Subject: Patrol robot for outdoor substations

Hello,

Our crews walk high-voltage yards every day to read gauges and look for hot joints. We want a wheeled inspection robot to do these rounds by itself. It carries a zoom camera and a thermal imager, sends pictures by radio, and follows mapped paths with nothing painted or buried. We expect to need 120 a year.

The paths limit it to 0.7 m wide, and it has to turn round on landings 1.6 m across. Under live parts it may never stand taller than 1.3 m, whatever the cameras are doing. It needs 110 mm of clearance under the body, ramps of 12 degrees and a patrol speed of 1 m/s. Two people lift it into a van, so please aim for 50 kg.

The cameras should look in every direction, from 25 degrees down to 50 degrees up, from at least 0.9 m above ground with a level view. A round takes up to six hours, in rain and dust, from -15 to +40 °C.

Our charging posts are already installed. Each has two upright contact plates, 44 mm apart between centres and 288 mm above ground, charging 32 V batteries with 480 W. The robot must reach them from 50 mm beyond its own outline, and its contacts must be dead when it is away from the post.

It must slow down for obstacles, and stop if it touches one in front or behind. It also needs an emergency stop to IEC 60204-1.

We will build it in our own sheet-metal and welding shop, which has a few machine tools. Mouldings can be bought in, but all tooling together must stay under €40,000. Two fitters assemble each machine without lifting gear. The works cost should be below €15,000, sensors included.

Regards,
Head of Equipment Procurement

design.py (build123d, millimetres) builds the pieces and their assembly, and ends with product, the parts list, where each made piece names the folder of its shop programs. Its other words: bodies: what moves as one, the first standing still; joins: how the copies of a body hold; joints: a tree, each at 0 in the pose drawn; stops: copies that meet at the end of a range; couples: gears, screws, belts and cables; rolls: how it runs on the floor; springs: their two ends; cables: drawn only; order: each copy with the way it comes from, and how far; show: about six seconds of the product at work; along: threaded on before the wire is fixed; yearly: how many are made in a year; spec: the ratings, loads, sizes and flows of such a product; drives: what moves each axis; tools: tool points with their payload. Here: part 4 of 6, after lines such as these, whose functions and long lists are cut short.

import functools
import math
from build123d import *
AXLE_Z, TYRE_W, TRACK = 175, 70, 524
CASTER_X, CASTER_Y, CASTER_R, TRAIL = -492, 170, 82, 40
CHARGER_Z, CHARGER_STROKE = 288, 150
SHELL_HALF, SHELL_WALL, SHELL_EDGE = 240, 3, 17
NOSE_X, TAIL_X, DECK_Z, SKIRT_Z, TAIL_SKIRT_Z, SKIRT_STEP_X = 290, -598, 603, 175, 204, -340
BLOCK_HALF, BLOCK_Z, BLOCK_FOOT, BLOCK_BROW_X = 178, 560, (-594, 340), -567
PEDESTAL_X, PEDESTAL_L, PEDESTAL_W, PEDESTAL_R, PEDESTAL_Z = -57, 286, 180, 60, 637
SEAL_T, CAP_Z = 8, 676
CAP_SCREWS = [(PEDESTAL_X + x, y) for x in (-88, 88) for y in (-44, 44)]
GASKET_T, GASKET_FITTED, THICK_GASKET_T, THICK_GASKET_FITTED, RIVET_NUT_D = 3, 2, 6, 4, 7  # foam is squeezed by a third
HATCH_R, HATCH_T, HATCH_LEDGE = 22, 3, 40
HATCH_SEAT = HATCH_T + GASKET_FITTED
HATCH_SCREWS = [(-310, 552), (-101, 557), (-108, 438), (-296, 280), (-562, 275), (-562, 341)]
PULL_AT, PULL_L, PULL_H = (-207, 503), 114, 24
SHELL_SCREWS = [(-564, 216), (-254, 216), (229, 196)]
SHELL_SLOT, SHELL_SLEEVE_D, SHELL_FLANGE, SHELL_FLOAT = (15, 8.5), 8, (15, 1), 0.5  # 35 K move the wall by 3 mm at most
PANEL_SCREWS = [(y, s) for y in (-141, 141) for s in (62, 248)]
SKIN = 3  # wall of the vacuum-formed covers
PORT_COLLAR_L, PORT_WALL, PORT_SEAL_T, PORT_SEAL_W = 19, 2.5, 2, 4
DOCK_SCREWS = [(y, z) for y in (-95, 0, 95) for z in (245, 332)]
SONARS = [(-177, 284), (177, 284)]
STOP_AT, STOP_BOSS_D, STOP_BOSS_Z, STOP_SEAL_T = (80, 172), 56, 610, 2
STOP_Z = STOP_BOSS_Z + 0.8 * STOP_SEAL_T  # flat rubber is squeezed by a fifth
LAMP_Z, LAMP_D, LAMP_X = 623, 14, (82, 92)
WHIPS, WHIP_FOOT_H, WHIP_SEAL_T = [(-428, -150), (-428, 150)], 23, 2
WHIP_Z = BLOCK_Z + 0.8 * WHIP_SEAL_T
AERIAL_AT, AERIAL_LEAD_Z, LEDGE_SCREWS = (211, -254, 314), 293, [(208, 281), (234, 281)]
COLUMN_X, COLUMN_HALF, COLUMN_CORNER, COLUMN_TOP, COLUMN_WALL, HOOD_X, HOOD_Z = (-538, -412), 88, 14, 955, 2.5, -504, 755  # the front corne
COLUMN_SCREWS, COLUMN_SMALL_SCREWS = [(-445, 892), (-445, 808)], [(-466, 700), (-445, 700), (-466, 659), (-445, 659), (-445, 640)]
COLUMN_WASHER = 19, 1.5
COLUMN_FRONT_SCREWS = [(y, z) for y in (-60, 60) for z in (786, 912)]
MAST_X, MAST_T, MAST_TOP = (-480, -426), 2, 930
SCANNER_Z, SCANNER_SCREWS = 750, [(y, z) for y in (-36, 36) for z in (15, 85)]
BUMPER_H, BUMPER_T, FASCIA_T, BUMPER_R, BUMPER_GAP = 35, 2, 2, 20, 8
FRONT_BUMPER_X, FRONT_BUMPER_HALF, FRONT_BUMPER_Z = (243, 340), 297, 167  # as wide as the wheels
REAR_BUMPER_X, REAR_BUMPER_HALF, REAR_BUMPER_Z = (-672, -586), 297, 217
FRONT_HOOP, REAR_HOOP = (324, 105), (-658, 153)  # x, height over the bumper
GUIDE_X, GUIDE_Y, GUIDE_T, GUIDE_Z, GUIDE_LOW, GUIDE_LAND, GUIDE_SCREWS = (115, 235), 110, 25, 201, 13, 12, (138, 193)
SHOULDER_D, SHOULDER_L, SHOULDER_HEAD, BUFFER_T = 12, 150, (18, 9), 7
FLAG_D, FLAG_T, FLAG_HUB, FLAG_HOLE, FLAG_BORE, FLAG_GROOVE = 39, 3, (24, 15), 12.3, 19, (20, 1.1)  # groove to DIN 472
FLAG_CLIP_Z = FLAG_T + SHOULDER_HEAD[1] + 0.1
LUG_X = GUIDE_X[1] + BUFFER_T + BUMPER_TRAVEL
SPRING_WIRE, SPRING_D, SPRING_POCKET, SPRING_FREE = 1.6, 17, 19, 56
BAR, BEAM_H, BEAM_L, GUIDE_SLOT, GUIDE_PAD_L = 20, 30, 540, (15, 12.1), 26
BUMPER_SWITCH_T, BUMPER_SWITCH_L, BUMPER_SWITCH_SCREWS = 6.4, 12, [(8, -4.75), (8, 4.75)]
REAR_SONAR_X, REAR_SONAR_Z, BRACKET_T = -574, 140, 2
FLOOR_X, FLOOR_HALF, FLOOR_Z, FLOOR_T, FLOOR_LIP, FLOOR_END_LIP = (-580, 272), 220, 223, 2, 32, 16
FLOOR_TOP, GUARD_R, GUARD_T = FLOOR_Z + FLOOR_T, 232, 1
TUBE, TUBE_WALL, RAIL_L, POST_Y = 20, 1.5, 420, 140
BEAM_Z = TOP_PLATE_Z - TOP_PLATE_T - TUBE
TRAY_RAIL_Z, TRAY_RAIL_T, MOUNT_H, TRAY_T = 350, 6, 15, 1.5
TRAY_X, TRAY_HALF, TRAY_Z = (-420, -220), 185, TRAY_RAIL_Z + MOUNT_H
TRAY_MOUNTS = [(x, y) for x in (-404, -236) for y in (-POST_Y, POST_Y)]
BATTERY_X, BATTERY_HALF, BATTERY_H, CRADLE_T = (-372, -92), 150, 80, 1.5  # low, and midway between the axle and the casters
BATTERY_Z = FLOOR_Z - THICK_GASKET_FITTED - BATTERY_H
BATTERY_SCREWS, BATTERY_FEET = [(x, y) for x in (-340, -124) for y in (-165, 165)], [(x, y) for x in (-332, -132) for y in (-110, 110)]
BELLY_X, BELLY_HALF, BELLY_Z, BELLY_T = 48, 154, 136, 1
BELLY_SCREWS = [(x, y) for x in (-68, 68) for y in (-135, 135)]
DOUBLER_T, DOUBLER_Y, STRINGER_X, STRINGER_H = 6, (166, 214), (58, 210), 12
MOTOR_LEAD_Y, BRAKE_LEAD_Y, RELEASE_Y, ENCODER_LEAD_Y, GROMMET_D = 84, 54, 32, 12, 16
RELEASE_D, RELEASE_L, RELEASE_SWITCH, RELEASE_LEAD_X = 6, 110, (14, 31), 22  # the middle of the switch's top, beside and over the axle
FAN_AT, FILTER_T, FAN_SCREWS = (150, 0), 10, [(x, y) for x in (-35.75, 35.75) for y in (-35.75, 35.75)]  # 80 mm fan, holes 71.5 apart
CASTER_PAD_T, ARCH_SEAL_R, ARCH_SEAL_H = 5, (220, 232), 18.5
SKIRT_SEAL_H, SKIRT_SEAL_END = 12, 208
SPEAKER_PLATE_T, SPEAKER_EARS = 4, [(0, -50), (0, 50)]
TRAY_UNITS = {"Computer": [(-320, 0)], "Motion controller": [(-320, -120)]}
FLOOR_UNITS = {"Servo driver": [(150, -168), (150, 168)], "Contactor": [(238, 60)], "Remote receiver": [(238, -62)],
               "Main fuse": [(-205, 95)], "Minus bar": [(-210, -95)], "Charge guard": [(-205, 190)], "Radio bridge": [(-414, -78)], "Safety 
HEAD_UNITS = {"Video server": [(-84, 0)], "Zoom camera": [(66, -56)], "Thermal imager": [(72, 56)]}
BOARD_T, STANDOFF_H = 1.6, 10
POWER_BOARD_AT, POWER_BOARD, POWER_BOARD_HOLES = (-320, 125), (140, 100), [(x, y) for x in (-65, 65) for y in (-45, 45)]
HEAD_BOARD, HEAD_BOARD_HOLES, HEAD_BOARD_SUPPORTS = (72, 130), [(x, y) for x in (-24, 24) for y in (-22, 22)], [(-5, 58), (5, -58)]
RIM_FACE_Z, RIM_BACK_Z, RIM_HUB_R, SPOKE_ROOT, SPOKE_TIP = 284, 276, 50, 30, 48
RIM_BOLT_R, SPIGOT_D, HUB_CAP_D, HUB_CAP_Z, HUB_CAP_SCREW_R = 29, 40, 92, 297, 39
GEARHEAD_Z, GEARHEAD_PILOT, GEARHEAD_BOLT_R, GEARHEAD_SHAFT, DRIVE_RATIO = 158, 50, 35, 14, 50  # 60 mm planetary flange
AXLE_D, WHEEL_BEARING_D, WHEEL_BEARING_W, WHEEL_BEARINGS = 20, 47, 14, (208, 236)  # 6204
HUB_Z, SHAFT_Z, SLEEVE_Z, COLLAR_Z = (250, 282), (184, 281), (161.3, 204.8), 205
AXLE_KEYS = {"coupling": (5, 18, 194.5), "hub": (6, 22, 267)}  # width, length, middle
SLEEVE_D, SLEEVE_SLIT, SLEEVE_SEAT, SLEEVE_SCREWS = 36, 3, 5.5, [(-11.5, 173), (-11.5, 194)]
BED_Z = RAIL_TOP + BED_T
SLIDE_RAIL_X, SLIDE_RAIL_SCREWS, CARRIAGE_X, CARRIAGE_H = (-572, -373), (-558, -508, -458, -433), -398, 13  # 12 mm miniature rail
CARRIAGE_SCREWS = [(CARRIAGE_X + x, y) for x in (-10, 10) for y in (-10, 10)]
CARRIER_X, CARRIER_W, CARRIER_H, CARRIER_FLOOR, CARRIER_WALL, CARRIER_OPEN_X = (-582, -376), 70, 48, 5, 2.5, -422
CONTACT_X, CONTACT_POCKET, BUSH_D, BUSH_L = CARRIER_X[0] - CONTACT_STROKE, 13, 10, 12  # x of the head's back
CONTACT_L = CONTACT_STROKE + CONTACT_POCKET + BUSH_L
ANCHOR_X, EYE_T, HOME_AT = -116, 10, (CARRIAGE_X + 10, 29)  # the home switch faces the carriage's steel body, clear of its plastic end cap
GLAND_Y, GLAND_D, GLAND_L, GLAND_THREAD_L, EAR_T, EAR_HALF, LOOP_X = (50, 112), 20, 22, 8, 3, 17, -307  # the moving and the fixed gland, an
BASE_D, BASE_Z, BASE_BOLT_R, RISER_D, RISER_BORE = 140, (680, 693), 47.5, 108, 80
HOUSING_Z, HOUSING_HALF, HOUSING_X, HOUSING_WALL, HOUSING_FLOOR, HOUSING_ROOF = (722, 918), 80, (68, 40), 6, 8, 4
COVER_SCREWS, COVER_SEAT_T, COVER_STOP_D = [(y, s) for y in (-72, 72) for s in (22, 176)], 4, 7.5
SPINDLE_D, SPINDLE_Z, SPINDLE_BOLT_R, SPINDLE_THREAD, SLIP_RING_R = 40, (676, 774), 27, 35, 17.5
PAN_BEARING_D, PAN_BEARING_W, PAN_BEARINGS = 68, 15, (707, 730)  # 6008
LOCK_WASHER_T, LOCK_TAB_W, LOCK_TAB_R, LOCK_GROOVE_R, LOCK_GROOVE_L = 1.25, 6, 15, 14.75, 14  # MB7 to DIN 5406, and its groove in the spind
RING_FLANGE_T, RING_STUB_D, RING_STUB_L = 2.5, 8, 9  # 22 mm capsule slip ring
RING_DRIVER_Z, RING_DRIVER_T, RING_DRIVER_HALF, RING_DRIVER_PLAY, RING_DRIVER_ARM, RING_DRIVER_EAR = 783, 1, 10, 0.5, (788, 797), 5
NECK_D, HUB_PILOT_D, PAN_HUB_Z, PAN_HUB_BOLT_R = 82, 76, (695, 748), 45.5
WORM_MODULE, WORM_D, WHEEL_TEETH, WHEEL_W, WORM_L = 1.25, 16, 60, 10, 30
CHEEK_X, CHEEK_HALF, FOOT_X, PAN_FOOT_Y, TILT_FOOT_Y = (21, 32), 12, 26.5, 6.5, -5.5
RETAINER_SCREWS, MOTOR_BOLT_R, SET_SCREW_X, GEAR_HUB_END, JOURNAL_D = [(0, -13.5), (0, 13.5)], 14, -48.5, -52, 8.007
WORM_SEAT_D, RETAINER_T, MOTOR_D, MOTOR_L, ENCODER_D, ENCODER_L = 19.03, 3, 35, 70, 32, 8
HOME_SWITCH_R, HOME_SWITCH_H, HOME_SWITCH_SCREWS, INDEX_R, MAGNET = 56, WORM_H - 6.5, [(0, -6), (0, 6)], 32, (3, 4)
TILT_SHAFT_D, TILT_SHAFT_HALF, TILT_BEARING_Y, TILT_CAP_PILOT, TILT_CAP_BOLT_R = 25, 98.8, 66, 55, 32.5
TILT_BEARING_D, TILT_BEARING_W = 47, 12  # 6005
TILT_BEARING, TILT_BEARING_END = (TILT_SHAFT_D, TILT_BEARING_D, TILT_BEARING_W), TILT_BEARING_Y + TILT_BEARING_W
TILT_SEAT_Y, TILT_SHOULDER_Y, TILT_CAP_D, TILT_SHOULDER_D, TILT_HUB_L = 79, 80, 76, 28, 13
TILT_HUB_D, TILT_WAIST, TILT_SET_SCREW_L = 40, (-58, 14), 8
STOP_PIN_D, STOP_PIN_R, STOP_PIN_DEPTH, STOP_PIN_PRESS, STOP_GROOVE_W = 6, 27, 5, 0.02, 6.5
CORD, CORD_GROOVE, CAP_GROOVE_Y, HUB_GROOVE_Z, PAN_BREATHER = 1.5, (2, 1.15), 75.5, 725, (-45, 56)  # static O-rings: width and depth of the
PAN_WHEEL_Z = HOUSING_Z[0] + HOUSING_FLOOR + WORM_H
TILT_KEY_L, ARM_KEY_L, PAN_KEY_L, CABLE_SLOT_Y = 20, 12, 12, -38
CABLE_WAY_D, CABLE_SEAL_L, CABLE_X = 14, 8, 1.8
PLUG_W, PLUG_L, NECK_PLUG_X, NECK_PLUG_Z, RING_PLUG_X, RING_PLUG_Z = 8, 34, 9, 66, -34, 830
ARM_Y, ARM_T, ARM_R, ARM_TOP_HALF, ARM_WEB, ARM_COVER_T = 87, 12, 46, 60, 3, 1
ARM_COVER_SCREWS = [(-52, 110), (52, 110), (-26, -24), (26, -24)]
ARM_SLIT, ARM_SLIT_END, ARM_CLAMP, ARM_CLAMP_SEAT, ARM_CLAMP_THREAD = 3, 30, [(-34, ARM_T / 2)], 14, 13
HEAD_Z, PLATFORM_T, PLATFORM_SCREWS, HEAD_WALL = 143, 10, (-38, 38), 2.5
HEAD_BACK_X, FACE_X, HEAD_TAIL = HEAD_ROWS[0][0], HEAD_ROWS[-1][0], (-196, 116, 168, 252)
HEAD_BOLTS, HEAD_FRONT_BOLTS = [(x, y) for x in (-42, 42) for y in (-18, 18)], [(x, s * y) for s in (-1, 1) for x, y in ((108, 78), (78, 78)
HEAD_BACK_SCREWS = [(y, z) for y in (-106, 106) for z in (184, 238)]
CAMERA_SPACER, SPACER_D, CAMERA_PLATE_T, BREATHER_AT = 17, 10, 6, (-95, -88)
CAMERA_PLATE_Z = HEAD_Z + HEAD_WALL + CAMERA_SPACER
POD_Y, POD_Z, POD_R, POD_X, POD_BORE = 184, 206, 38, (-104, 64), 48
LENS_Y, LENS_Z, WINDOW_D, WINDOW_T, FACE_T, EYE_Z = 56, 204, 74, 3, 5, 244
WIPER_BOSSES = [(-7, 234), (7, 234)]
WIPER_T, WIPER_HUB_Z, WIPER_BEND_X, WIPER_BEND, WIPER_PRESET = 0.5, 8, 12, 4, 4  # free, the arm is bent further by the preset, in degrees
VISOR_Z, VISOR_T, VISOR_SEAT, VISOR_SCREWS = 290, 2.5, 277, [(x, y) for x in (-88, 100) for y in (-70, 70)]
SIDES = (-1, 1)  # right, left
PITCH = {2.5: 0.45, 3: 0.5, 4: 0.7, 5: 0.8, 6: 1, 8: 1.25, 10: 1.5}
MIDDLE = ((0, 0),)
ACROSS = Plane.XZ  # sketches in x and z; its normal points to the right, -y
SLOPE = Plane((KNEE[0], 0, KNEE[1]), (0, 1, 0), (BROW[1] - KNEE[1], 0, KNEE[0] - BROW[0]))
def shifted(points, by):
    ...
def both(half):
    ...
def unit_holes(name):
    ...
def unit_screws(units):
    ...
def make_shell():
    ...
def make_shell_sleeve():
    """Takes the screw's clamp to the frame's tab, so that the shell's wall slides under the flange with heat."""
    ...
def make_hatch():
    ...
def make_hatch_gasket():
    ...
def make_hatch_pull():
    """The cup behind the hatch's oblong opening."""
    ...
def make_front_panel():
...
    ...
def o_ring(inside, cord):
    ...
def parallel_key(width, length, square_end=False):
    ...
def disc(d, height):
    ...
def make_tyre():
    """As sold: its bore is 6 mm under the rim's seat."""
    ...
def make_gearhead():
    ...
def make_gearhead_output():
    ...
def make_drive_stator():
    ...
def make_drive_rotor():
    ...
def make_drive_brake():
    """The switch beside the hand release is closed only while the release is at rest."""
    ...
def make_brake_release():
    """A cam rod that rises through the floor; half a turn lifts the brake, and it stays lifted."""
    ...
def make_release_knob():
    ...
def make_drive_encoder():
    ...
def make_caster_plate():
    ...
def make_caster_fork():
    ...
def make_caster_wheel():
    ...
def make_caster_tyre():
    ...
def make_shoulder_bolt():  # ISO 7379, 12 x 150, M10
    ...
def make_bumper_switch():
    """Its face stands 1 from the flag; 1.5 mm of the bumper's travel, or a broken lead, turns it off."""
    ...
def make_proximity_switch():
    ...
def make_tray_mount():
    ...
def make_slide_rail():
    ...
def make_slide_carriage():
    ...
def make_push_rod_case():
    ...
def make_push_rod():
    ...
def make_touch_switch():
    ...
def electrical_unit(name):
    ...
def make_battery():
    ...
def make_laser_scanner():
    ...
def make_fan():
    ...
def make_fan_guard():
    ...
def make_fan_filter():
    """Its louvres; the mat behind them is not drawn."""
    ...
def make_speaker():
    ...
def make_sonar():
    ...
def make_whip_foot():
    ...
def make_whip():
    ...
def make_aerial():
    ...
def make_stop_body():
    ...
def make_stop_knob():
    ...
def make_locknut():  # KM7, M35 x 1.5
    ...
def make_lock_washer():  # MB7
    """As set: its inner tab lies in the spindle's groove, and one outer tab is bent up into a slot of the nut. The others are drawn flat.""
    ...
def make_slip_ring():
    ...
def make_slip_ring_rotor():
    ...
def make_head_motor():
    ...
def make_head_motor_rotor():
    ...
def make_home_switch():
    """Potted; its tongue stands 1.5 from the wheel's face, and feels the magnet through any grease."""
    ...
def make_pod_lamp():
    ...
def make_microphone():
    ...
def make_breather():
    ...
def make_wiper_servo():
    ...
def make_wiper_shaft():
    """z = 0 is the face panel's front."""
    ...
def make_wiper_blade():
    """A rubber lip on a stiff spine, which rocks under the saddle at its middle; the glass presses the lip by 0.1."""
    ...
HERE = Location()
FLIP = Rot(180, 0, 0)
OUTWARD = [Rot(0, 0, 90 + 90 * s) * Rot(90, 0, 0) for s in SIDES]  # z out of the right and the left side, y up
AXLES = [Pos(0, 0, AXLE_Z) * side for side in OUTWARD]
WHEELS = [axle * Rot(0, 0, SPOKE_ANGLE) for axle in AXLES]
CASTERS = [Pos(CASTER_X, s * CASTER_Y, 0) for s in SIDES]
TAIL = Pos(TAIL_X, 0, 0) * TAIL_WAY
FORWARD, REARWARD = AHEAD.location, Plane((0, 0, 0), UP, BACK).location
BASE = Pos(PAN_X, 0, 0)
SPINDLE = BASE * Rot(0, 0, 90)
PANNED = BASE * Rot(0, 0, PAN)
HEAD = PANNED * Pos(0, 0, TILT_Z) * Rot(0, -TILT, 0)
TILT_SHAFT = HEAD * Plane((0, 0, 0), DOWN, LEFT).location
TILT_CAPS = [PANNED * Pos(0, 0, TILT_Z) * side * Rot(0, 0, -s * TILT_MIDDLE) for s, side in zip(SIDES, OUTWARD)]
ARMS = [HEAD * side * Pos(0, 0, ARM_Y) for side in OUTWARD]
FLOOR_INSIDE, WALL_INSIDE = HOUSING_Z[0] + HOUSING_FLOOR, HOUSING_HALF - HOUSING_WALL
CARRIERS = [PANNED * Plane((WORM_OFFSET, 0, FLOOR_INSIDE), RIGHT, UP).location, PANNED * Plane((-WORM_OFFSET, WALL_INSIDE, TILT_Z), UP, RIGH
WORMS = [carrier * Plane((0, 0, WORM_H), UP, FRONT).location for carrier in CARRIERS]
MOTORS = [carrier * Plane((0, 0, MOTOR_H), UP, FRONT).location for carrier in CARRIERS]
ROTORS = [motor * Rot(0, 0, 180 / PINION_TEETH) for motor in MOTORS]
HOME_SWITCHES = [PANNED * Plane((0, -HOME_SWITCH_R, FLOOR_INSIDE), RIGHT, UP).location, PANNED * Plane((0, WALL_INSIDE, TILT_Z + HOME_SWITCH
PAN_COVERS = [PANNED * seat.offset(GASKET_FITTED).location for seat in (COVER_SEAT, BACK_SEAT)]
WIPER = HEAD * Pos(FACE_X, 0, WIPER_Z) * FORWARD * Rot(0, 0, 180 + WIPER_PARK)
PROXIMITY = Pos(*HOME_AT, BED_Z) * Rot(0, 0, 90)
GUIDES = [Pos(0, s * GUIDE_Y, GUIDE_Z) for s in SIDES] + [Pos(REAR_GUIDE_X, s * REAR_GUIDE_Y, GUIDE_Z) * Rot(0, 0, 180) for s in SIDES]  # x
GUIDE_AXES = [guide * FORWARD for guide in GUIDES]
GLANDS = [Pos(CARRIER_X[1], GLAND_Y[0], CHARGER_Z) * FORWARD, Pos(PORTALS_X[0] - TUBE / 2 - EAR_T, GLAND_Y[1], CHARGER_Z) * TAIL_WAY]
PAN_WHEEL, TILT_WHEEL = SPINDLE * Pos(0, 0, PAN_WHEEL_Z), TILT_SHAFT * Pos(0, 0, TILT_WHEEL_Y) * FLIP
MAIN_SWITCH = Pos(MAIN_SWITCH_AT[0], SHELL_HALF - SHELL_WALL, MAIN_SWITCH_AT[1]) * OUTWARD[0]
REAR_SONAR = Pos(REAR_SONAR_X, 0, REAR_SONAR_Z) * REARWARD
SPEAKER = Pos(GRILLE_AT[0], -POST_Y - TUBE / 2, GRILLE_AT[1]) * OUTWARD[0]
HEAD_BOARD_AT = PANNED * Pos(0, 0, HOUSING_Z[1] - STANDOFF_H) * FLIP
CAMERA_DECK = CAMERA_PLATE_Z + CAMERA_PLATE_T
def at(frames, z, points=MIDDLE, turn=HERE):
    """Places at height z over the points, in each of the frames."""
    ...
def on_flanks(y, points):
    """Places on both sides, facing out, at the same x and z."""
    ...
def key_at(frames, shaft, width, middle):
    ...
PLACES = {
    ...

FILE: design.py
    "Drive stator": AXLES,
    "Drive rotor": AXLES,
    "Drive brake": AXLES,
    "Drive encoder": AXLES,
    "Brake release": at(HERE, AXLE_Z, [(0, s * RELEASE_Y) for s in SIDES]),
    "Release knob": at(HERE, AXLE_Z + RELEASE_L, [(0, s * RELEASE_Y) for s in SIDES]),
    # casters
    "Caster pad": at(CASTERS, FLOOR_Z - CASTER_PAD_T),
    "Caster plate": CASTERS,
    "Caster fork": CASTERS,
    "Caster wheel": at(CASTERS, CASTER_R, [(-TRAIL, 0)], OUTWARD[0]),
    "Caster tyre": at(CASTERS, CASTER_R, [(-TRAIL, 0)], OUTWARD[0]),
    # bumpers
    "Front bumper plate": at(HERE, FRONT_BUMPER_Z),
    "Front fascia": at(HERE, FRONT_BUMPER_Z),
    "Front hoop": at(HERE, FRONT_BUMPER_Z, [(FRONT_HOOP[0], 0)]),
    "Bumper beam": [Pos(x, BEAM_L / 2, z - BUMPER_T - BEAM_H / 2) * OUTWARD[0] for x, z in ((FRONT_HOOP[0], FRONT_BUMPER_Z), (REAR_HOOP[0], REAR_BUMPER_Z))],
    "Front lug": GUIDES[:2],
    "Bumper guide": GUIDES,
    "Bumper spring": at(GUIDE_AXES, GUIDE_X[1] - SPRING_POCKET),
    "Bumper buffer": at(GUIDE_AXES, GUIDE_X[1]),
    "Shoulder bolt": at(GUIDE_AXES, LUG_X - SHOULDER_L, turn=FLIP),
    "Bumper flag": at(GUIDE_AXES, GUIDE_X[0], turn=FLIP),
    "Flag circlip": at(GUIDE_AXES, GUIDE_X[0] - FLAG_CLIP_Z, turn=FLIP),
    "Bumper switch": at(GUIDES, -GUIDE_LOW, [(GUIDE_X[0], 0)], FLIP),
    "Rear bumper plate": at(HERE, REAR_BUMPER_Z),
    "Rear fascia": at(HERE, REAR_BUMPER_Z),
    "Rear hoop": at(HERE, REAR_BUMPER_Z, [(REAR_HOOP[0], 0)]),
    "Rear lug": GUIDES[2:],
    # charging slide
    "Slide rail": at(HERE, BED_Z),
    "Slide carriage": at(HERE, BED_Z, [(CARRIAGE_X, 0)]),
    "Proximity switch": [PROXIMITY],
    "Contact carrier": [HERE],
    "Contact": at(FORWARD, CONTACT_X, CONTACTS),
    "Contact spring": at(FORWARD, CONTACT_X, CONTACTS),
    "Contact bush": at(FORWARD, CARRIER_X[0] + CONTACT_POCKET, CONTACTS),
    "Contact washer": at(FORWARD, CONTACT_X + CONTACT_L, CONTACTS),
    "Touch switch": at(FORWARD, CARRIER_X[0], [(0, CHARGER_Z)], FLIP),
    "Touch switch nut": at(FORWARD, CARRIER_X[0], [(0, CHARGER_Z)], FLIP),
    "Push rod case": at(HERE, CHARGER_Z, [(ANCHOR_X, 0)]),
    "Push rod": at(HERE, CHARGER_Z, [(ANCHOR_X, 0)]),
    "Lead gland": GLANDS,
    "Gland nut": at(GLANDS, -EAR_T, turn=FLIP),
    # supply and electronics
    "Battery pad": at(HERE, FLOOR_Z - THICK_GASKET_T),
    "Battery": at(HERE, BATTERY_Z),
    "Battery tray": at(HERE, FLOOR_Z),
    "Tray mount": at(HERE, TRAY_RAIL_Z, TRAY_MOUNTS),
    "Tray": at(HERE, TRAY_Z),
    "Power board": at(HERE, TRAY_Z + STANDOFF_H, [POWER_BOARD_AT]),
    **{name: at(HERE, TRAY_Z + TRAY_T, points) for name, points in TRAY_UNITS.items()},
    **{name: at(HERE, FLOOR_TOP, points) for name, points in FLOOR_UNITS.items()},
    "Fan": at(HERE, FLOOR_TOP, [FAN_AT]),
    "Fan guard": at(HERE, FLOOR_TOP + 25, [FAN_AT]),
    "Fan filter": at(HERE, FLOOR_Z - FILTER_T, [FAN_AT]),
    "Speaker": at(SPEAKER, SPEAKER_PLATE_T),
    # shell
    "Shell": [HERE],
    "Shell sleeve": on_flanks(SHELL_HALF + SHELL_FLOAT, SHELL_SCREWS),
    "Rivet nut": on_flanks(SHELL_HALF - HATCH_SEAT, HATCH_SCREWS) + at(SLOPE.location, 0, PANEL_SCREWS),
    "Hatch gasket": [ACROSS.offset(y).location for y in (SHELL_HALF - HATCH_SEAT, HATCH_SEAT - SHELL_HALF - GASKET_T)],
    "Hatch": [ACROSS.offset(y).location for y in (SHELL_HALF - HATCH_T, -SHELL_HALF)],
    "Hatch pull": on_flanks(SHELL_HALF - HATCH_T, [PULL_AT]),
    "Panel gasket": [SLOPE.location],
    "Front panel": at(SLOPE.location, GASKET_FITTED),
    "Dock panel": [TAIL],
    "Dock gasket": at(TAIL, GASKET_FITTED - GASKET_T),
    "Port seal": at(TAIL, -PORT_COLLAR_L - PORT_SEAL_T),
    "Cap seal": at(HERE, PEDESTAL_Z),
    "Pedestal cap": [HERE],
    "Base gasket": at(BASE, CAP_Z),
    "Cap boss": at(HERE, 0, CAP_SCREWS),
    "Aerial ledge": [HERE],
    "Aerial": [Pos(*AERIAL_AT)],
    "Aerial insert": [Pos(*AERIAL_AT) * FLIP],
    "Whip seal": at(HERE, BLOCK_Z, WHIPS),
    "Whip foot": at(HERE, WHIP_Z, WHIPS),
    "Whip": at(HERE, WHIP_Z, WHIPS),
    "Stop seal": at(HERE, STOP_BOSS_Z, [STOP_AT]),
    "Stop button": at(HERE, STOP_Z, [STOP_AT]),
    "Stop knob": at(HERE, STOP_Z, [STOP_AT]),
    "Stop nut": at(HERE, STOP_BOSS_Z - SHELL_WALL, [STOP_AT], FLIP),
    "Main switch": [MAIN_SWITCH],
    "Status lamp": at(FORWARD, LAMP_X[0], [(0, LAMP_Z)]),
    "Sonar": at(FORWARD, NOSE_X, SONARS) + [REAR_SONAR],
    "Sonar nut": at(FORWARD, NOSE_X - SHELL_WALL, SONARS, FLIP) + at(REAR_SONAR, -BRACKET_T, turn=FLIP),
    # column
    "Mast": [HERE],
    "Mast stud": at(FORWARD, MAST_X[1], COLUMN_FRONT_SCREWS),
    "Laser scanner": at(HERE, SCANNER_Z, [(MAST_X[1] - MAST_T, 0)]),
    "Column gasket": at(HERE, BLOCK_Z),
    "Column cover": [HERE],
    "Column pane": [HERE],
    "Column washer": on_flanks(COLUMN_HALF, COLUMN_SCREWS),
    # pan
    "Riser": [BASE],
    "Pan base": [BASE],
    "Spindle": [SPINDLE],
    "Pan bearing inner ring": [BASE * Pos(0, 0, z) for z in PAN_BEARINGS],
    "Pan bearing outer ring": [BASE * Pos(0, 0, z) for z in PAN_BEARINGS],
    "Pan outer spacer": at(PANNED, PAN_BEARINGS[0] + PAN_BEARING_W),
    "Pan inner spacer": at(BASE, PAN_BEARINGS[0] + PAN_BEARING_W),
    "Pan circlip": at(PANNED, PAN_BEARINGS[0] - 2.5),
    "Pan seal": at(PANNED, PAN_HUB_Z[0] + 7, turn=FLIP),
    "Pan hub": [PANNED],
    "Hub O-ring": at(PANNED, HUB_GROOVE_Z + CORD_GROOVE[0] / 2),
    "Pan wheel spacer": at(BASE, PAN_BEARINGS[1] + PAN_BEARING_W),
    "Pan key": key_at(SPINDLE, SPINDLE_D, 6, PAN_KEY_Z),
    "Pan wheel": [PAN_WHEEL],
    "Lock washer": at(SPINDLE, PAN_WHEEL_Z + WHEEL_W / 2),
    "Locknut": at(SPINDLE, PAN_WHEEL_Z + WHEEL_W / 2 + LOCK_WASHER_T),
    "Slip ring": at(SPINDLE, SPINDLE_Z[0] - RING_FLANGE_T),
    "Slip ring rotor": at(PANNED, SPINDLE_Z[0] - RING_FLANGE_T),
    "Slip ring tube": [PANNED],
    "Slip ring driver": [PANNED],
    "Inline plug": at(PANNED, RING_PLUG_Z, [(RING_PLUG_X, -WALL_INSIDE)]) + at(HEAD, NECK_PLUG_Z, [(s * NECK_PLUG_X, -ARM_Y - ARM_WEB - PLUG_W) for s in SIDES]),
    "Pan housing": [PANNED],
    "Pan cover": PAN_COVERS,
    "Cover gasket": at(PAN_COVERS, -GASKET_FITTED),
    "Blind standoff": at(HEAD_BOARD_AT, -STANDOFF_H, HEAD_BOARD_HOLES),
    "Board support": at(HEAD_BOARD_AT, HOUSING_ROOF - STANDOFF_H, HEAD_BOARD_SUPPORTS),
    "Head board": [HEAD_BOARD_AT],
    "Home switch": HOME_SWITCHES,
    "Home magnet": at([PAN_WHEEL, TILT_WHEEL], -WHEEL_W / 2, [(-INDEX_R, 0)]),
    # worm drives
    "Worm carrier": CARRIERS,
    "Worm": WORMS,
    "Worm bearing inner ring": [worm * Pos(0, 0, z) for worm in WORMS for z in (-CHEEK_X[1], CHEEK_X[1] - 10)],
    "Worm bearing outer ring": [worm * Pos(0, 0, z) for worm in WORMS for z in (-CHEEK_X[1], CHEEK_X[1] - 10)],
    "Bearing retainer": at(WORMS, -CHEEK_X[1] - RETAINER_T, turn=Rot(0, 0, 90)),
    "Spur gear": WORMS,
    "Pinion": ROTORS,
    "Head motor": MOTORS,
    "Head motor rotor": ROTORS,
    # tilt
    "Tilt shaft": [TILT_SHAFT],
    "Shaft plug": at(TILT_SHAFT, ARM_Y - CABLE_SEAL_L),
    "Cable seal": at(HEAD * OUTWARD[0], ARM_Y - 2 * CABLE_SEAL_L) + at(HEAD, HEAD_Z - 0.5, HEAD_CABLE_WAY),
    "Tilt wheel": [TILT_WHEEL],
    "Tilt key": key_at(TILT_SHAFT, TILT_SHAFT_D, 8, TILT_KEY_Y),
    "Tilt spacer": at(TILT_SHAFT, TILT_BEARING_Y - 3),
    "Tilt bearing inner ring": at(TILT_CAPS, TILT_BEARING_Y),
    "Tilt bearing outer ring": at(TILT_CAPS, TILT_BEARING_Y),
    "Tilt cap": TILT_CAPS,
    "Tilt O-ring": at(TILT_CAPS, ARM_Y - 3.8),
    "Cap O-ring": at(TILT_CAPS, CAP_GROOVE_Y + CORD_GROOVE[0] / 2),
    "Wave spring": at(TILT_CAPS[0], TILT_BEARING_END),
    "Tilt shim": at(TILT_CAPS[1], TILT_BEARING_END),
    "Arm key": key_at([TILT_SHAFT * FLIP, TILT_SHAFT], TILT_SHAFT_D, 8, ARM_KEY_Y),
    "Tilt arm": ARMS,
    "Arm cover": at(ARMS, ARM_T),
    "Platform": at(HEAD, HEAD_Z),
    # head
    "Head shell": [HEAD],
    "Head gasket": [HEAD],
    "Head back": [HEAD],
    "Visor": [HEAD],
    "Visor washer": at(HEAD, VISOR_SEAT - 5, VISOR_SCREWS),
    "Face panel": [HEAD],
    "Camera window": at(HEAD * FORWARD, FACE_X - WINDOW_T, [(-LENS_Y, LENS_Z)]),
    "Infrared window": at(HEAD * FORWARD, FACE_X - WINDOW_T, [(LENS_Y, LENS_Z)]),
    "Light sensor": at(HEAD * FORWARD, FACE_X - 2, [(0, EYE_Z)]),
    "Camera spacer": at(HEAD, HEAD_Z + HEAD_WALL, HEAD_BOLTS + HEAD_FRONT_BOLTS),
    "Camera plate": at(HEAD, CAMERA_PLATE_Z),
    **{name: at(HEAD, CAMERA_DECK, points) for name, points in HEAD_UNITS.items()},
    "Pod lamp": at(HEAD * FORWARD, POD_X[1], [(-POD_Y, POD_Z)]),
    "Microphone": at(HEAD * FORWARD, POD_X[1], [(POD_Y, POD_Z)]),
    "Breather cup": [HEAD],
    "Breather": at(HEAD, HEAD_Z + HEAD_WALL + 6, [BREATHER_AT], FLIP) + at(PANNED, HOUSING_Z[0], [PAN_BREATHER], FLIP),
    "Breather nut": at(HEAD, HEAD_Z + HEAD_WALL + 8, [BREATHER_AT]),
    "Wiper servo": [HEAD],
    "Wiper shaft": [WIPER],
    "Wiper O-ring": at(WIPER, 1.35 - FACE_T),
    "Wiper arm": at(WIPER, WIPER_HUB_Z),
    "Wiper blade": [WIPER],
}

FASTENERS = {
    "Gearhead screw": ("ISO4762 M5x18", at(AXLES, GEARHEAD_Z - 8, GEARHEAD_SCREWS, FLIP)),
    "Coupling screw": ("ISO4762 M6x16", at([axle * ACROSS.location for axle in AXLES], -SLEEVE_SEAT, SLEEVE_SCREWS, FLIP)),
    "Axle bolt": ("ISO4762 M6x20", at(HERE, FLOOR_TOP + DOUBLER_T, AXLE_BOLT_POINTS)),
    "Hub screw": ("ISO7380 M8x16", at(WHEELS, HUB_Z[1] + 4)),
    "Rim bolt": ("ISO4762 M6x16", at(WHEELS, RIM_FACE_Z, RIM_BOLTS)),
    "Hub cap screw": ("ISO4762 M3x16", at(WHEELS, HUB_CAP_Z - 4, HUB_CAP_SCREWS)),
    "Belly screw": ("TAPPING 4.2x9.5", at(HERE, FLOOR_Z - BELLY_T, BELLY_SCREWS, FLIP)),
    "Caster bolt": ("ISO4762 M8x25", at(HERE, FLOOR_TOP, CASTER_BOLT_POINTS)),
    "Caster nut": ("ISO7040 M8", at(HERE, FLOOR_Z - CASTER_PAD_T - 4, CASTER_BOLT_POINTS, FLIP)),
    "Guide screw": ("ISO4762 M6x25", at(HERE, FLOOR_TOP + STRINGER_H, GUIDE_SCREW_POINTS)),
    "Switch screw": ("ISO7380 M3x16", at(PROXIMITY, 10, SWITCH_SCREWS)),
    "Bumper switch screw": ("ISO4762 M2.5x10", at(PLACES["Bumper switch"], BUMPER_SWITCH_T, BUMPER_SWITCH_SCREWS)),
    "Rail screw": ("ISO4762 M3x8", at(HERE, BED_Z + 3.5, [(x, 0) for x in SLIDE_RAIL_SCREWS])),
    "Carriage screw": ("ISO4762 M3x8", at(HERE, BED_Z + CARRIAGE_H + CARRIER_FLOOR, CARRIAGE_SCREWS)),
    "Contact screw": ("ISO4762 M4x8", at(PLACES["Contact washer"], 1)),
    "Eye insert": ("INSERT M6x10", at(HERE, CHARGER_Z - EYE_T / 2, [(CARRIAGE_X, 0)])),
    "Eye screw": ("ISO4762 M6x20", at(HERE, CHARGER_Z + EYE_T / 2, [(CARRIAGE_X, 0), (ANCHOR_X, 0)])),
    "Battery nut": ("CLINCH M6", at(HERE, FLOOR_TOP, BATTERY_SCREWS)),
    "Battery screw": ("ISO7380 M6x10", at(HERE, FLOOR_Z - CRADLE_T, BATTERY_SCREWS, FLIP)),
    "Tray screw": ("ISO7380 M5x8", at(HERE, TRAY_Z + TRAY_T, TRAY_MOUNTS)),
    "Tray unit screw": ("ISO7380 M4x10", at(HERE, TRAY_Z, unit_screws(TRAY_UNITS), FLIP)),
    "Floor unit screw": ("ISO7380 M4x10", at(HERE, FLOOR_Z, unit_screws(FLOOR_UNITS), FLIP)),
    "Filter screw": ("ISO7380 M4x20", at(PLACES["Fan filter"], 0, FAN_SCREWS, FLIP)),
    "Main switch screw": ("ISO7380 M4x10", at(MAIN_SWITCH, -SHELL_WALL, unit_holes("Main switch"), FLIP)),
    "Fan guard screw": ("ISO7380 M4x10", at(PLACES["Fan guard"], 2, FAN_SCREWS)),
    "Standoff": (f"STANDOFF M3x{STANDOFF_H}", at(PLACES["Power board"], -STANDOFF_H, POWER_BOARD_HOLES)),
    "Board screw": ("ISO4762 M3x6", at(PLACES["Power board"], BOARD_T, POWER_BOARD_HOLES) + at(HEAD_BOARD_AT, BOARD_T, HEAD_BOARD_HOLES)),
    "Speaker screw": ("ISO7380 M4x8", at(SPEAKER, SPEAKER_PLATE_T + 4, SPEAKER_EARS)),
    "Shell screw": ("ISO7380 M5x16", at(PLACES["Shell sleeve"], SHELL_FLANGE[1])),
    "Hatch screw": ("ISO7380 M5x16", on_flanks(SHELL_HALF, HATCH_SCREWS)),
    "Panel screw": ("ISO7380 M5x16", at(SLOPE.location, GASKET_FITTED + SKIN, PANEL_SCREWS)),
    "Dock insert": ("INSERT M4x4", at(TAIL, 0, DOCK_SCREWS)),
    "Dock screw": ("ISO7380 M4x8", at(TAIL, 4, DOCK_SCREWS)),
    "Cap screw": ("TAPPING 4.2x16", at(HERE, PEDESTAL_Z - SHELL_WALL, CAP_SCREWS, FLIP)),
    "Ledge screw": ("TAPPING 4.2x16", at(ACROSS.location, SHELL_HALF - SHELL_WALL, LEDGE_SCREWS, FLIP)),
    "Whip washer": ("ISO7089 M12", at(HERE, BLOCK_Z - SHELL_WALL, WHIPS, FLIP)),
    "Whip nut": ("ISO4035 M12x1", at(HERE, BLOCK_Z - SHELL_WALL - 2.5, WHIPS, FLIP)),
    "Scanner screw": ("ISO7380 M5x8", at(FORWARD, MAST_X[1], shifted(SCANNER_SCREWS, (0, SCANNER_Z)))),
    "Column screw": ("TAPPING 4.2x13", at(PLACES["Column washer"], COLUMN_WASHER[1]) + at(FORWARD, COLUMN_X[1], COLUMN_FRONT_SCREWS)),
    "Small column screw": ("TAPPING 2.9x9.5", on_flanks(COLUMN_HALF, COLUMN_SMALL_SCREWS)),
    "Riser bolt": ("ISO4762 M6x14", at(BASE, BEAM_Z + TUBE, RISER_BOLTS, FLIP)),
    "Base bolt": ("ISO4762 M6x22", at(BASE, BASE_Z[1], RISER_BOLTS)),
    "Spindle screw": ("ISO4762 M4x12", at(SPINDLE, SPINDLE_Z[0], SPINDLE_SCREWS, FLIP)),
    "Pan hub screw": ("ISO4762 M4x12", at(PANNED, HOUSING_Z[0] - 4, PAN_HUB_SCREWS, FLIP)),
    "Slip ring screw": ("ISO4762 M3x6", at(PLACES["Slip ring"], 0, SLIP_RING_SCREWS, FLIP)),
    "Retainer screw": ("ISO10642 M3x10", at(PLACES["Bearing retainer"], 0.09, RETAINER_SCREWS, FLIP)),
    "Motor screw": ("ISO7380 M3x16", at(MOTORS[0], -CHEEK_X[1] - RING_DRIVER_T, MOTOR_SCREWS[:2], FLIP) + at(MOTORS, -CHEEK_X[1], MOTOR_SCREWS, FLIP)[2:]),
    "Set screw": ("ISO4026 M4x5", at([worm * FORWARD for worm in WORMS], 8.3, [(0, SET_SCREW_X)])),
    "Pinion screw": ("ISO4026 M4x5", at([rotor * FORWARD for rotor in ROTORS], 7, [(0, SET_SCREW_X)])),
    "Pan carrier screw": ("SEALING M4x16", at(PANNED, HOUSING_Z[0], PAN_CARRIER_SCREWS, FLIP)),
    "Tilt carrier screw": ("SEALING M4x14", at(PANNED * ACROSS.location, -HOUSING_HALF, TILT_CARRIER_SCREWS, FLIP)),
    "Pan switch screw": ("SEALING M3x14", at(HOME_SWITCHES[0], -HOUSING_FLOOR, HOME_SWITCH_SCREWS, FLIP)),
    "Tilt switch screw": ("SEALING M3x12", at(HOME_SWITCHES[1], -HOUSING_WALL, HOME_SWITCH_SCREWS, FLIP)),
    "Tilt cap screw": ("ISO10642 M4x12", at(TILT_CAPS, ARM_Y - 1.12, TILT_CAP_SCREWS)),
    "Stop pin": ("ISO2338 6x10", at(TILT_CAPS, ARM_Y - 1 - STOP_PIN_DEPTH, [(0, -STOP_PIN_R)])),
    "Tilt wheel screw": (f"ISO4026 M6x{TILT_SET_SCREW_L}", at([TILT_WHEEL * plane.location for plane in TILT_SET_SCREWS], TILT_SHAFT_D / 2 + TILT_SET_SCREW_L)),
    "Arm clamp screw": ("ISO4762 M5x25", at([arm * ACROSS.location for arm in ARMS], ARM_CLAMP_SEAT, ARM_CLAMP)),
    "Pan cover screw": ("ISO4762 M4x14", at(PAN_COVERS, COVER_SEAT_T, COVER_SCREWS)),
    "Platform screw": ("ISO4762 M4x12", at(ARMS, ARM_WEB, PLATFORM_HOLES)),
    "Arm cover screw": ("ISO7380 M3x8", at(ARMS, ARM_T + ARM_COVER_T, ARM_COVER_SCREWS)),
    "Head bolt": ("SEALING M5x35", at(HEAD, HEAD_Z - PLATFORM_T, HEAD_BOLTS, FLIP)),
    "Head front bolt": ("SEALING M5x25", at(HEAD, HEAD_Z, HEAD_FRONT_BOLTS, FLIP)),
    "Camera screw": ("ISO7380 M4x12", at(HEAD, CAMERA_PLATE_Z, unit_screws(HEAD_UNITS), FLIP)),
    "Head back insert": ("INSERT M3x4", at(HEAD * FORWARD, HEAD_BACK_X, HEAD_BACK_SCREWS, FLIP)),
    "Head back screw": ("ISO4762 M3x8", at(HEAD * FORWARD, HEAD_BACK_X - 4, HEAD_BACK_SCREWS, FLIP)),
    "Visor insert": ("INSERT M4x4", at(HEAD, VISOR_SEAT - 4.8, VISOR_SCREWS)),
    "Visor screw": ("ISO7380 M4x12", at(HEAD, VISOR_SEAT + VISOR_T + 0.1, VISOR_SCREWS)),

    "Servo screw": ("TAPPING 2.2x9.5", at(HEAD * FORWARD, FACE_X - FACE_T - 10, WIPER_BOSSES, FLIP)),
    "Wiper washer": ("ISO7089 M2.5", at(WIPER, WIPER_HUB_Z + WIPER_T)),
    "Wiper screw": ("ISO4762 M2.5x5", at(WIPER, WIPER_HUB_Z + WIPER_T + 0.5)),
}
PLACES.update({name: places for name, (size, places) in FASTENERS.items()})


def placed(name, piece=None):
    piece = piece or standard(FASTENERS[name][0])
    return [place * piece for place in PLACES[name]]


if __name__ == "__main__":
    assembly = Compound(children=[
        *placed("Floor", make_floor()),  # Floor
        *placed("Cross rail", make_cross_rail()),  # Cross rail
        *placed("Post", make_post()),  # Post
        *placed("Top beam", make_top_beam()),  # Top beam
        *placed("Top plate", make_top_plate()),  # Top plate
        *placed("Roof pillar", make_roof_pillar()),  # Roof pillar
        *placed("Shell tab", make_shell_tab()),  # Shell tab
        *placed("Front tab", make_front_tab()),  # Front tab
        *placed("Guide pad", make_guide_pad()),  # Guide pad
        *placed("Tray rail", make_tray_rail()),  # Tray rail
        *placed("Axle doubler", make_axle_doubler()),  # Axle doubler
        *placed("Stringer", make_stringer()),  # Stringer
        *placed("Slide bed", make_slide_bed()),  # Slide bed
        *placed("Rod anchor", make_rod_anchor()),  # Rod anchor
        *placed("Gland bracket", make_gland_bracket()),  # Gland bracket
        *placed("Speaker plate", make_speaker_plate()),  # Speaker plate
        *placed("Sonar bracket", make_sonar_bracket()),  # Sonar bracket
        *placed("Battery tray", make_battery_tray()),  # Battery tray
        *placed("Splash guard", make_splash_guard()),  # Splash guard
        *placed("Arch seal", make_arch_seal()),  # Arch seal
        *placed("Front skirt seal", skirt_seal((SKIRT_SEAL_END, NOSE_X))),  # Front skirt seal
        *placed("Rear skirt seal", skirt_seal((TAIL_X, -SKIRT_SEAL_END))),  # Rear skirt seal
        *placed("Floor grommet", make_floor_grommet()),  # Floor grommet
        *placed("Belly pan", make_belly_pan()),  # Belly pan
        *placed("Axle housing", make_axle_housing()),  # Axle housing
        *placed("Wheel bearing inner ring", inner_ring(AXLE_D, WHEEL_BEARING_D, WHEEL_BEARING_W)),  # Wheel bearing inner ring
        *placed("Wheel bearing outer ring", outer_ring(AXLE_D, WHEEL_BEARING_D, WHEEL_BEARING_W)),  # Wheel bearing outer ring
        *placed("Wheel circlip", circlip(49.5, 4.4, 1.75)),  # Wheel circlip
        *placed("Wheel seal", lip_seal(30, WHEEL_BEARING_D)),  # Wheel seal
        *placed("Half shaft", make_half_shaft()),  # Half shaft
        *placed("Bearing spacer", make_bearing_spacer()),  # Bearing spacer
        *placed("Coupling key", parallel_key(*AXLE_KEYS["coupling"][:2])),  # Coupling key
        *placed("Hub key", parallel_key(*AXLE_KEYS["hub"][:2])),  # Hub key
        *placed("Coupling sleeve", make_coupling_sleeve()),  # Coupling sleeve
        *placed("Wheel hub", make_wheel_hub()),  # Wheel hub
        *placed("Hub washer", sleeve(8.4, 28, 4)),  # Hub washer
        *placed("Rim", make_rim()),  # Rim
        *placed("Tyre", make_tyre()),  # Tyre
        *placed("Hub cap", make_hub_cap()),  # Hub cap
        *placed("Gearhead", make_gearhead()),  # Gearhead
        *placed("Gearhead output", make_gearhead_output()),  # Gearhead output
        *placed("Drive stator", make_drive_stator()),  # Drive stator
        *placed("Drive rotor", make_drive_rotor()),  # Drive rotor
        *placed("Drive brake", make_drive_brake()),  # Drive brake
        *placed("Drive encoder", make_drive_encoder()),  # Drive encoder
        *placed("Brake release", make_brake_release()),  # Brake release
        *placed("Release knob", make_release_knob()),  # Release knob
        *placed("Caster pad", make_caster_pad()),  # Caster pad
        *placed("Caster plate", make_caster_plate()),  # Caster plate
        *placed("Caster fork", make_caster_fork()),  # Caster fork
        *placed("Caster wheel", make_caster_wheel()),  # Caster wheel
        *placed("Caster tyre", make_caster_tyre()),  # Caster tyre
        *placed("Front bumper plate", make_front_bumper_plate()),  # Front bumper plate
        *placed("Front fascia", make_front_fascia()),  # Front fascia
        *placed("Front hoop", make_front_hoop()),  # Front hoop
        *placed("Bumper beam", make_bumper_beam()),  # Bumper beam
        *placed("Front lug", make_front_lug()),  # Front lug
        *placed("Bumper guide", make_bumper_guide()),  # Bumper guide
        *placed("Bumper spring", make_bumper_spring()),  # Bumper spring
        *placed("Shoulder bolt", make_shoulder_bolt()),  # Shoulder bolt
        *placed("Bumper flag", make_bumper_flag()),  # Bumper flag
        *placed("Flag circlip", circlip(FLAG_GROOVE[0], 2.2, 1)),  # Flag circlip
        *placed("Bumper buffer", sleeve(SPRING_POCKET, GUIDE_T, BUFFER_T)),  # Bumper buffer
        *placed("Bumper switch", make_bumper_switch()),  # Bumper switch
        *placed("Proximity switch", make_proximity_switch()),  # Proximity switch
        *placed("Rear bumper plate", make_rear_bumper_plate()),  # Rear bumper plate
        *placed("Rear fascia", make_rear_fascia()),  # Rear fascia
        *placed("Rear hoop", make_rear_hoop()),  # Rear hoop
        *placed("Rear lug", make_rear_lug()),  # Rear lug
        *placed("Slide rail", make_slide_rail()),  # Slide rail
        *placed("Slide carriage", make_slide_carriage()),  # Slide carriage
        *placed("Contact carrier", make_contact_carrier()),  # Contact carrier
        *placed("Contact", make_contact()),  # Contact
        *placed("Contact spring", make_contact_spring()),  # Contact spring
        *placed("Contact bush", make_contact_bush()),  # Contact bush
        *placed("Contact washer", sleeve(4.3, 12, 1)),  # Contact washer
        *placed("Touch switch", make_touch_switch()),  # Touch switch
        *placed("Touch switch nut", nut(7, 10, 1.8)),  # Touch switch nut
        *placed("Push rod case", make_push_rod_case()),  # Push rod case
        *placed("Push rod", make_push_rod()),  # Push rod
        *placed("Lead gland", make_lead_gland()),  # Lead gland
        *placed("Gland nut", nut(GLAND_D, 26, 5)),  # Gland nut
        *placed("Battery pad", make_battery_pad()),  # Battery pad
        *placed("Battery", make_battery()),  # Battery
        *placed("Tray mount", make_tray_mount()),  # Tray mount
        *placed("Tray", make_tray()),  # Tray
        *placed("Power board", make_power_board()),  # Power board
        *placed("Computer", electrical_unit("Computer")),  # Computer
        *placed("Radio bridge", electrical_unit("Radio bridge")),  # Radio bridge
        *placed("Motion controller", electrical_unit("Motion controller")),  # Motion controller
        *placed("Servo driver", electrical_unit("Servo driver")),  # Servo driver
        *placed("Main fuse", electrical_unit("Main fuse")),  # Main fuse
        *placed("Main switch", electrical_unit("Main switch")),  # Main switch
        *placed("Contactor", electrical_unit("Contactor")),  # Contactor
        *placed("Safety relay", electrical_unit("Safety relay")),  # Safety relay
        *placed("Charge guard", electrical_unit("Charge guard")),  # Charge guard
        *placed("Minus bar", electrical_unit("Minus bar")),  # Minus bar
        *placed("Remote receiver", electrical_unit("Remote receiver")),  # Remote receiver
        *placed("Fan", make_fan()),  # Fan
        *placed("Fan guard", make_fan_guard()),  # Fan guard
        *placed("Fan filter", make_fan_filter()),  # Fan filter
        *placed("Speaker", make_speaker()),  # Speaker
        *placed("Shell", make_shell()),  # Shell
        *placed("Shell sleeve", make_shell_sleeve()),  # Shell sleeve
        *placed("Rivet nut", make_rivet_nut()),  # Rivet nut
        *placed("Hatch gasket", make_hatch_gasket()),  # Hatch gasket
        *placed("Hatch", make_hatch()),  # Hatch
        *placed("Hatch pull", make_hatch_pull()),  # Hatch pull
        *placed("Panel gasket", make_panel_gasket()),  # Panel gasket
        *placed("Front panel", make_front_panel()),  # Front panel
        *placed("Dock panel", make_dock_panel()),  # Dock panel
        *placed("Dock gasket", make_dock_gasket()),  # Dock gasket
        *placed("Port seal", make_port_seal()),  # Port seal
        *placed("Cap seal", make_cap_seal()),  # Cap seal
        *placed("Pedestal cap", make_pedestal_cap()),  # Pedestal cap
        *placed("Base gasket", make_base_gasket()),  # Base gasket
        *placed("Cap boss", make_cap_boss()),  # Cap boss
        *placed("Aerial ledge", make_aerial_ledge()),  # Aerial ledge
        *placed("Aerial", make_aerial()),  # Aerial
        *placed("Aerial insert", sleeve(12, 15, 10)),  # Aerial insert
        *placed("Whip seal", sleeve(12, 20, WHIP_SEAL_T)),  # Whip seal
        *placed("Whip foot", make_whip_foot()),  # Whip foot
        *placed("Whip", make_whip()),  # Whip
        *placed("Stop seal", sleeve(27, 45, STOP_SEAL_T)),  # Stop seal
        *placed("Stop button", make_stop_body()),  # Stop button
        *placed("Stop knob", make_stop_knob()),  # Stop knob
        *placed("Stop nut", nut(22, 26, 4)),  # Stop nut
        *placed("Status lamp", disc(LAMP_D + 2, LAMP_X[1] - LAMP_X[0])),  # Status lamp
        *placed("Sonar", make_sonar()),  # Sonar
        *placed("Sonar nut", nut(18, 24, 4)),  # Sonar nut
        *placed("Mast", make_mast()),  # Mast
        *placed("Mast stud", make_mast_stud()),  # Mast stud
        *placed("Laser scanner", make_laser_scanner()),  # Laser scanner
        *placed("Column gasket", make_column_gasket()),  # Column gasket
        *placed("Column cover", make_column_cover()),  # Column cover
        *placed("Column pane", make_column_pane()),  # Column pane
        *placed("Column washer", sleeve(4.5, *COLUMN_WASHER, 0.4)),  # Column washer
        *placed("Riser", make_riser()),  # Riser
        *placed("Pan base", make_pan_base()),  # Pan base
        *placed("Spindle", make_spindle()),  # Spindle
        *placed("Pan bearing inner ring", inner_ring(SPINDLE_D, PAN_BEARING_D, PAN_BEARING_W)),  # Pan bearing inner ring
        *placed("Pan bearing outer ring", outer_ring(SPINDLE_D, PAN_BEARING_D, PAN_BEARING_W)),  # Pan bearing outer ring
        *placed("Pan outer spacer", make_pan_outer_spacer()),  # Pan outer spacer
        *placed("Pan inner spacer", make_pan_inner_spacer()),  # Pan inner spacer
        *placed("Pan circlip", circlip(71, 6.1, 2.5)),  # Pan circlip
        *placed("Pan seal", lip_seal(48, PAN_BEARING_D)),  # Pan seal
        *placed("Pan hub", make_pan_hub()),  # Pan hub
        *placed("Hub O-ring", o_ring(73, CORD)),  # Hub O-ring
        *placed("Pan wheel spacer", make_pan_wheel_spacer()),  # Pan wheel spacer
        *placed("Pan key", parallel_key(6, PAN_KEY_L, square_end=True)),  # Pan key
        *placed("Pan wheel", make_pan_wheel()),  # Pan wheel
        *placed("Lock washer", make_lock_washer()),  # Lock washer
        *placed("Locknut", make_locknut()),  # Locknut
        *placed("Slip ring", make_slip_ring()),  # Slip ring
        *placed("Slip ring rotor", make_slip_ring_rotor()),  # Slip ring rotor
        *placed("Slip ring tube", make_slip_ring_tube()),  # Slip ring tube
        *placed("Slip ring driver", make_slip_ring_driver()),  # Slip ring driver
        *placed("Inline plug", make_inline_plug()),  # Inline plug
        *placed("Pan housing", make_pan_housing()),  # Pan housing
        *placed("Pan cover", make_pan_cover()),  # Pan cover
        *placed("Cover gasket", make_cover_gasket()),  # Cover gasket
        *placed("Blind standoff", make_blind_standoff()),  # Blind standoff
        *placed("Board support", disc(8, STANDOFF_H - HOUSING_ROOF)),  # Board support
        *placed("Head board", make_head_board()),  # Head board
        *placed("Home switch", make_home_switch()),  # Home switch
        *placed("Home magnet", disc(*MAGNET)),  # Home magnet
        *placed("Worm carrier", make_worm_carrier()),  # Worm carrier
        *placed("Worm", make_worm()),  # Worm
        *placed("Worm bearing inner ring", inner_ring(8, 19, 6)),  # Worm bearing inner ring
        *placed("Worm bearing outer ring", outer_ring(8, 19, 6)),  # Worm bearing outer ring
        *placed("Bearing retainer", make_bearing_retainer()),  # Bearing retainer
        *placed("Spur gear", make_spur_gear()),  # Spur gear
        *placed("Pinion", make_pinion()),  # Pinion
        *placed("Head motor", make_head_motor()),  # Head motor
        *placed("Head motor rotor", make_head_motor_rotor()),  # Head motor rotor
        *placed("Tilt shaft", make_tilt_shaft()),  # Tilt shaft
        *placed("Shaft plug", sealing_insert(CABLE_WAY_D + 2)),  # Shaft plug
        *placed("Cable seal", sealing_insert(CABLE_WAY_D + 1.2, both(CABLE_X))),  # Cable seal
        *placed("Tilt wheel", make_tilt_wheel()),  # Tilt wheel
        *placed("Tilt key", parallel_key(8, TILT_KEY_L)),  # Tilt key
        *placed("Tilt spacer", make_tilt_spacer()),  # Tilt spacer
        *placed("Tilt bearing inner ring", inner_ring(*TILT_BEARING)),  # Tilt bearing inner ring
        *placed("Tilt bearing outer ring", outer_ring(*TILT_BEARING)),  # Tilt bearing outer ring
        *placed("Tilt cap", make_tilt_cap()),  # Tilt cap
        *placed("Tilt O-ring", o_ring(TILT_SHAFT_D, 2)),  # Tilt O-ring
        *placed("Cap O-ring", o_ring(52, CORD)),  # Cap O-ring
        *placed("Wave spring", make_wave_spring()),  # Wave spring
        *placed("Tilt shim", sleeve(37, TILT_BEARING_D - 0.1, TILT_SHOULDER_Y - TILT_BEARING_END)),  # Tilt shim
        *placed("Arm key", parallel_key(8, ARM_KEY_L, square_end=True)),  # Arm key
        *placed("Tilt arm", make_tilt_arm()),  # Tilt arm
        *placed("Arm cover", make_arm_cover()),  # Arm cover
        *placed("Platform", make_platform()),  # Platform
        *placed("Head shell", make_head_shell()),  # Head shell
        *placed("Head gasket", make_head_gasket()),  # Head gasket
        *placed("Head back", make_head_back()),  # Head back
        *placed("Visor", make_visor()),  # Visor
        *placed("Visor washer", sleeve(4.5, 12, 5)),  # Visor washer
        *placed("Face panel", make_face_panel()),  # Face panel
        *placed("Camera window", disc(WINDOW_D, WINDOW_T)),  # Camera window
        *placed("Infrared window", disc(WINDOW_D, WINDOW_T)),  # Infrared window
        *placed("Light sensor", disc(18, 2)),  # Light sensor
        *placed("Camera spacer", make_camera_spacer()),  # Camera spacer
        *placed("Camera plate", make_camera_plate()),  # Camera plate
        *placed("Video server", electrical_unit("Video server")),  # Video server
        *placed("Zoom camera", electrical_unit("Zoom camera")),  # Zoom camera
        *placed("Thermal imager", electrical_unit("Thermal imager")),  # Thermal imager
        *placed("Pod lamp", make_pod_lamp()),  # Pod lamp
        *placed("Microphone", make_microphone()),  # Microphone
        *placed("Breather cup", make_breather_cup()),  # Breather cup
        *placed("Breather", make_breather()),  # Breather
        *placed("Breather nut", nut(12, 16, 4)),  # Breather nut
        *placed("Wiper servo", make_wiper_servo()),  # Wiper servo
        *placed("Wiper shaft", make_wiper_shaft()),  # Wiper shaft
        *placed("Wiper O-ring", o_ring(5, 2)),  # Wiper O-ring
        *placed("Wiper arm", make_wiper_arm()),  # Wiper arm
        *placed("Wiper blade", make_wiper_blade()),  # Wiper blade
        *placed("Gearhead screw"),  # Gearhead screw
        *placed("Coupling screw"),  # Coupling screw
        *placed("Axle bolt"),  # Axle bolt
        *placed("Hub screw"),  # Hub screw
        *placed("Rim bolt"),  # Rim bolt
        *placed("Hub cap screw"),  # Hub cap screw
        *placed("Belly screw"),  # Belly screw
        *placed("Caster bolt"),  # Caster bolt
        *placed("Caster nut"),  # Caster nut
        *placed("Guide screw"),  # Guide screw
        *placed("Switch screw"),  # Switch screw
        *placed("Bumper switch screw"),  # Bumper switch screw
        *placed("Rail screw"),  # Rail screw
        *placed("Carriage screw"),  # Carriage screw
        *placed("Contact screw"),  # Contact screw
        *placed("Eye insert"),  # Eye insert
        *placed("Eye screw"),  # Eye screw
        *placed("Battery nut"),  # Battery nut
        *placed("Battery screw"),  # Battery screw
        *placed("Tray screw"),  # Tray screw
        *placed("Tray unit screw"),  # Tray unit screw
        *placed("Floor unit screw"),  # Floor unit screw
        *placed("Filter screw"),  # Filter screw
        *placed("Main switch screw"),  # Main switch screw
        *placed("Fan guard screw"),  # Fan guard screw
        *placed("Standoff"),  # Standoff
        *placed("Board screw"),  # Board screw
        *placed("Speaker screw"),  # Speaker screw
        *placed("Shell screw"),  # Shell screw
        *placed("Hatch screw"),  # Hatch screw
        *placed("Panel screw"),  # Panel screw
        *placed("Dock insert"),  # Dock insert
        *placed("Dock screw"),  # Dock screw
        *placed("Cap screw"),  # Cap screw
        *placed("Ledge screw"),  # Ledge screw
        *placed("Whip washer"),  # Whip washer
        *placed("Whip nut"),  # Whip nut
        *placed("Scanner screw"),  # Scanner screw
        *placed("Column screw"),  # Column screw
        *placed("Small column screw"),  # Small column screw
        *placed("Riser bolt"),  # Riser bolt
        *placed("Base bolt"),  # Base bolt
        *placed("Spindle screw"),  # Spindle screw
        *placed("Pan hub screw"),  # Pan hub screw
        *placed("Slip ring screw"),  # Slip ring screw
        *placed("Retainer screw"),  # Retainer screw
        *placed("Motor screw"),  # Motor screw
        *placed("Set screw"),  # Set screw
        *placed("Pinion screw"),  # Pinion screw
        *placed("Pan carrier screw"),  # Pan carrier screw
        *placed("Tilt carrier screw"),  # Tilt carrier screw
        *placed("Pan switch screw"),  # Pan switch screw
        *placed("Tilt switch screw"),  # Tilt switch screw
        *placed("Tilt cap screw"),  # Tilt cap screw
        *placed("Stop pin"),  # Stop pin
        *placed("Tilt wheel screw"),  # Tilt wheel screw
        *placed("Arm clamp screw"),  # Arm clamp screw
        *placed("Pan cover screw"),  # Pan cover screw
        *placed("Platform screw"),  # Platform screw
        *placed("Arm cover screw"),  # Arm cover screw
        *placed("Head bolt"),  # Head bolt
        *placed("Head front bolt"),  # Head front bolt
        *placed("Camera screw"),  # Camera screw
        *placed("Head back insert"),  # Head back insert
        *placed("Head back screw"),  # Head back screw
        *placed("Visor insert"),  # Visor insert
        *placed("Visor screw"),  # Visor screw
        *placed("Servo screw"),  # Servo screw
        *placed("Wiper washer"),  # Wiper washer
        *placed("Wiper screw"),  # Wiper screw
    ])


# ---------------------------------------------------------------- Pieces

BAR_ALU, SHEET_ALU, TUBE_ALU, STEEL = "aluminium 6061-T6", "aluminium 5052-H32", "aluminium 6063-T6", "steel C45"
WHITE, BARE, BLACKENED = "#f0f1ee paint", "aluminium", "blackened steel"
MADE = {
    (SHEET_ALU, BARE): ["Floor", "Axle doubler", "Caster pad", "Slide bed", "Splash guard", "Top plate", "Speaker plate", "Gland bracket", "Battery tray", "Sonar bracket", "Belly pan", "Tray", "Mast", "Slip ring driver", "Camera plate", "Front bumper plate", "Rear bumper plate", "Front fascia", "Rear fascia"],
    (SHEET_ALU, WHITE): ["Arm cover"],
    (TUBE_ALU, BARE): ["Cross rail", "Post", "Top beam", "Roof pillar", "Bumper beam", "Front hoop", "Rear hoop"],
    (TUBE_ALU, WHITE): ["Pan housing"],
    (BAR_ALU, BARE): ["Shell tab", "Front tab", "Guide pad", "Stringer", "Tray rail", "Rod anchor", "Front lug", "Rear lug", "Axle housing", "Hub cap", "Riser", "Pan hub", "Pan outer spacer", "Worm carrier", "Tilt cap", "Mast stud", "Camera spacer"],
    (BAR_ALU, WHITE): ["Pan base", "Tilt arm", "Platform"],
    (BAR_ALU, "dark grey anodised aluminium"): ["Bumper guide"],
    ("aluminium 7075-T6", "dark grey anodised aluminium"): ["Wheel hub", "Coupling sleeve"],
    ("aluminium A356", BARE): ["Rim"],
    (STEEL, BLACKENED): ["Half shaft", "Bearing spacer", "Spindle", "Pan inner spacer", "Pan wheel spacer", "Tilt spacer"],
    (STEEL, "steel"): ["Worm", "Spur gear", "Pinion"],
    ("free-cutting steel 11SMnPb30", "zinc steel"): ["Bumper flag"],
    ("stainless steel 303", "stainless steel"): ["Tilt shaft", "Shell sleeve"],
    ("stainless steel 304", "stainless steel"): ["Bearing retainer"],
    ("spring steel", "steel"): ["Bumper spring"],
    ("stainless spring steel 301", "stainless steel"): ["Contact spring", "Wiper arm"],
    ("copper", "copper"): ["Contact"],
    ("HDPE", "#f0f1ee plastic"): ["Shell"],
    ("PA6", WHITE): ["Column cover", "Head shell"],
    ("ASA", "#f0f1ee plastic"): ["Hatch", "Front panel", "Pedestal cap", "Cap boss", "Pan cover", "Visor"],
    ("acrylic", "#15171c glass"): ["Column pane"],
    ("PA12", WHITE): ["Hatch pull", "Dock panel", "Aerial ledge", "Head back", "Breather cup"],
    ("PA12", "black paint"): ["Face panel"],
    ("PA12", "grey plastic"): ["Contact carrier", "Slip ring tube"],
    ("foam", "black foam"): ["Hatch gasket", "Panel gasket", "Column gasket", "Base gasket", "Cover gasket", "Head gasket", "Battery pad", "Dock gasket"],
    ("rubber EPDM", "#6e1820 rubber"): ["Cap seal"],
    ("rubber EPDM", "black rubber"): ["Port seal"],
    ("FR4", "green"): ["Power board", "Head board"],
}


def thread(d, start, end, male=False, pitch=None):
    return {"male": male, "d": d, "pitch": pitch or PITCH[d], "from": list(start), "to": list(end)}


def upright_threads(d, z0, z1, points=MIDDLE, male=False, pitch=None):
    return [thread(d, (x, y, z0), (x, y, z1), male, pitch) for x, y in points]


def bought(name, material=None, finish=None, grams=None, threads=None, **more):
    return {key: value for key, value in dict(bought=name, material=material, finish=finish, grams=grams, threads=threads, **more).items() if value}


def fastener(size):
    if size.startswith("SEALING"):
        m, length = map(int, size.split("M")[1].split("x"))
        return bought(f"self-sealing button head screw M{m} x {length} with captive O-ring", "stainless steel 304", "stainless steel", threads=upright_threads(m, 0, -length, male=True))
    return bought(size, *["stainless steel 304", "stainless steel"] * size.startswith(("ISO", "TAPPING")))


def boxed(name, label, finish, grams):
    return {name: bought(label, "aluminium", finish, grams, upright_threads(4, 0, 9, unit_holes(name)))}


GEARMOTOR = "brushless servo motor 24 V 200 W 3000 rpm with 50:1 planetary reducer, spring-applied 0.25 N m brake with hand release and its monitoring switch, and 1000-line encoder"
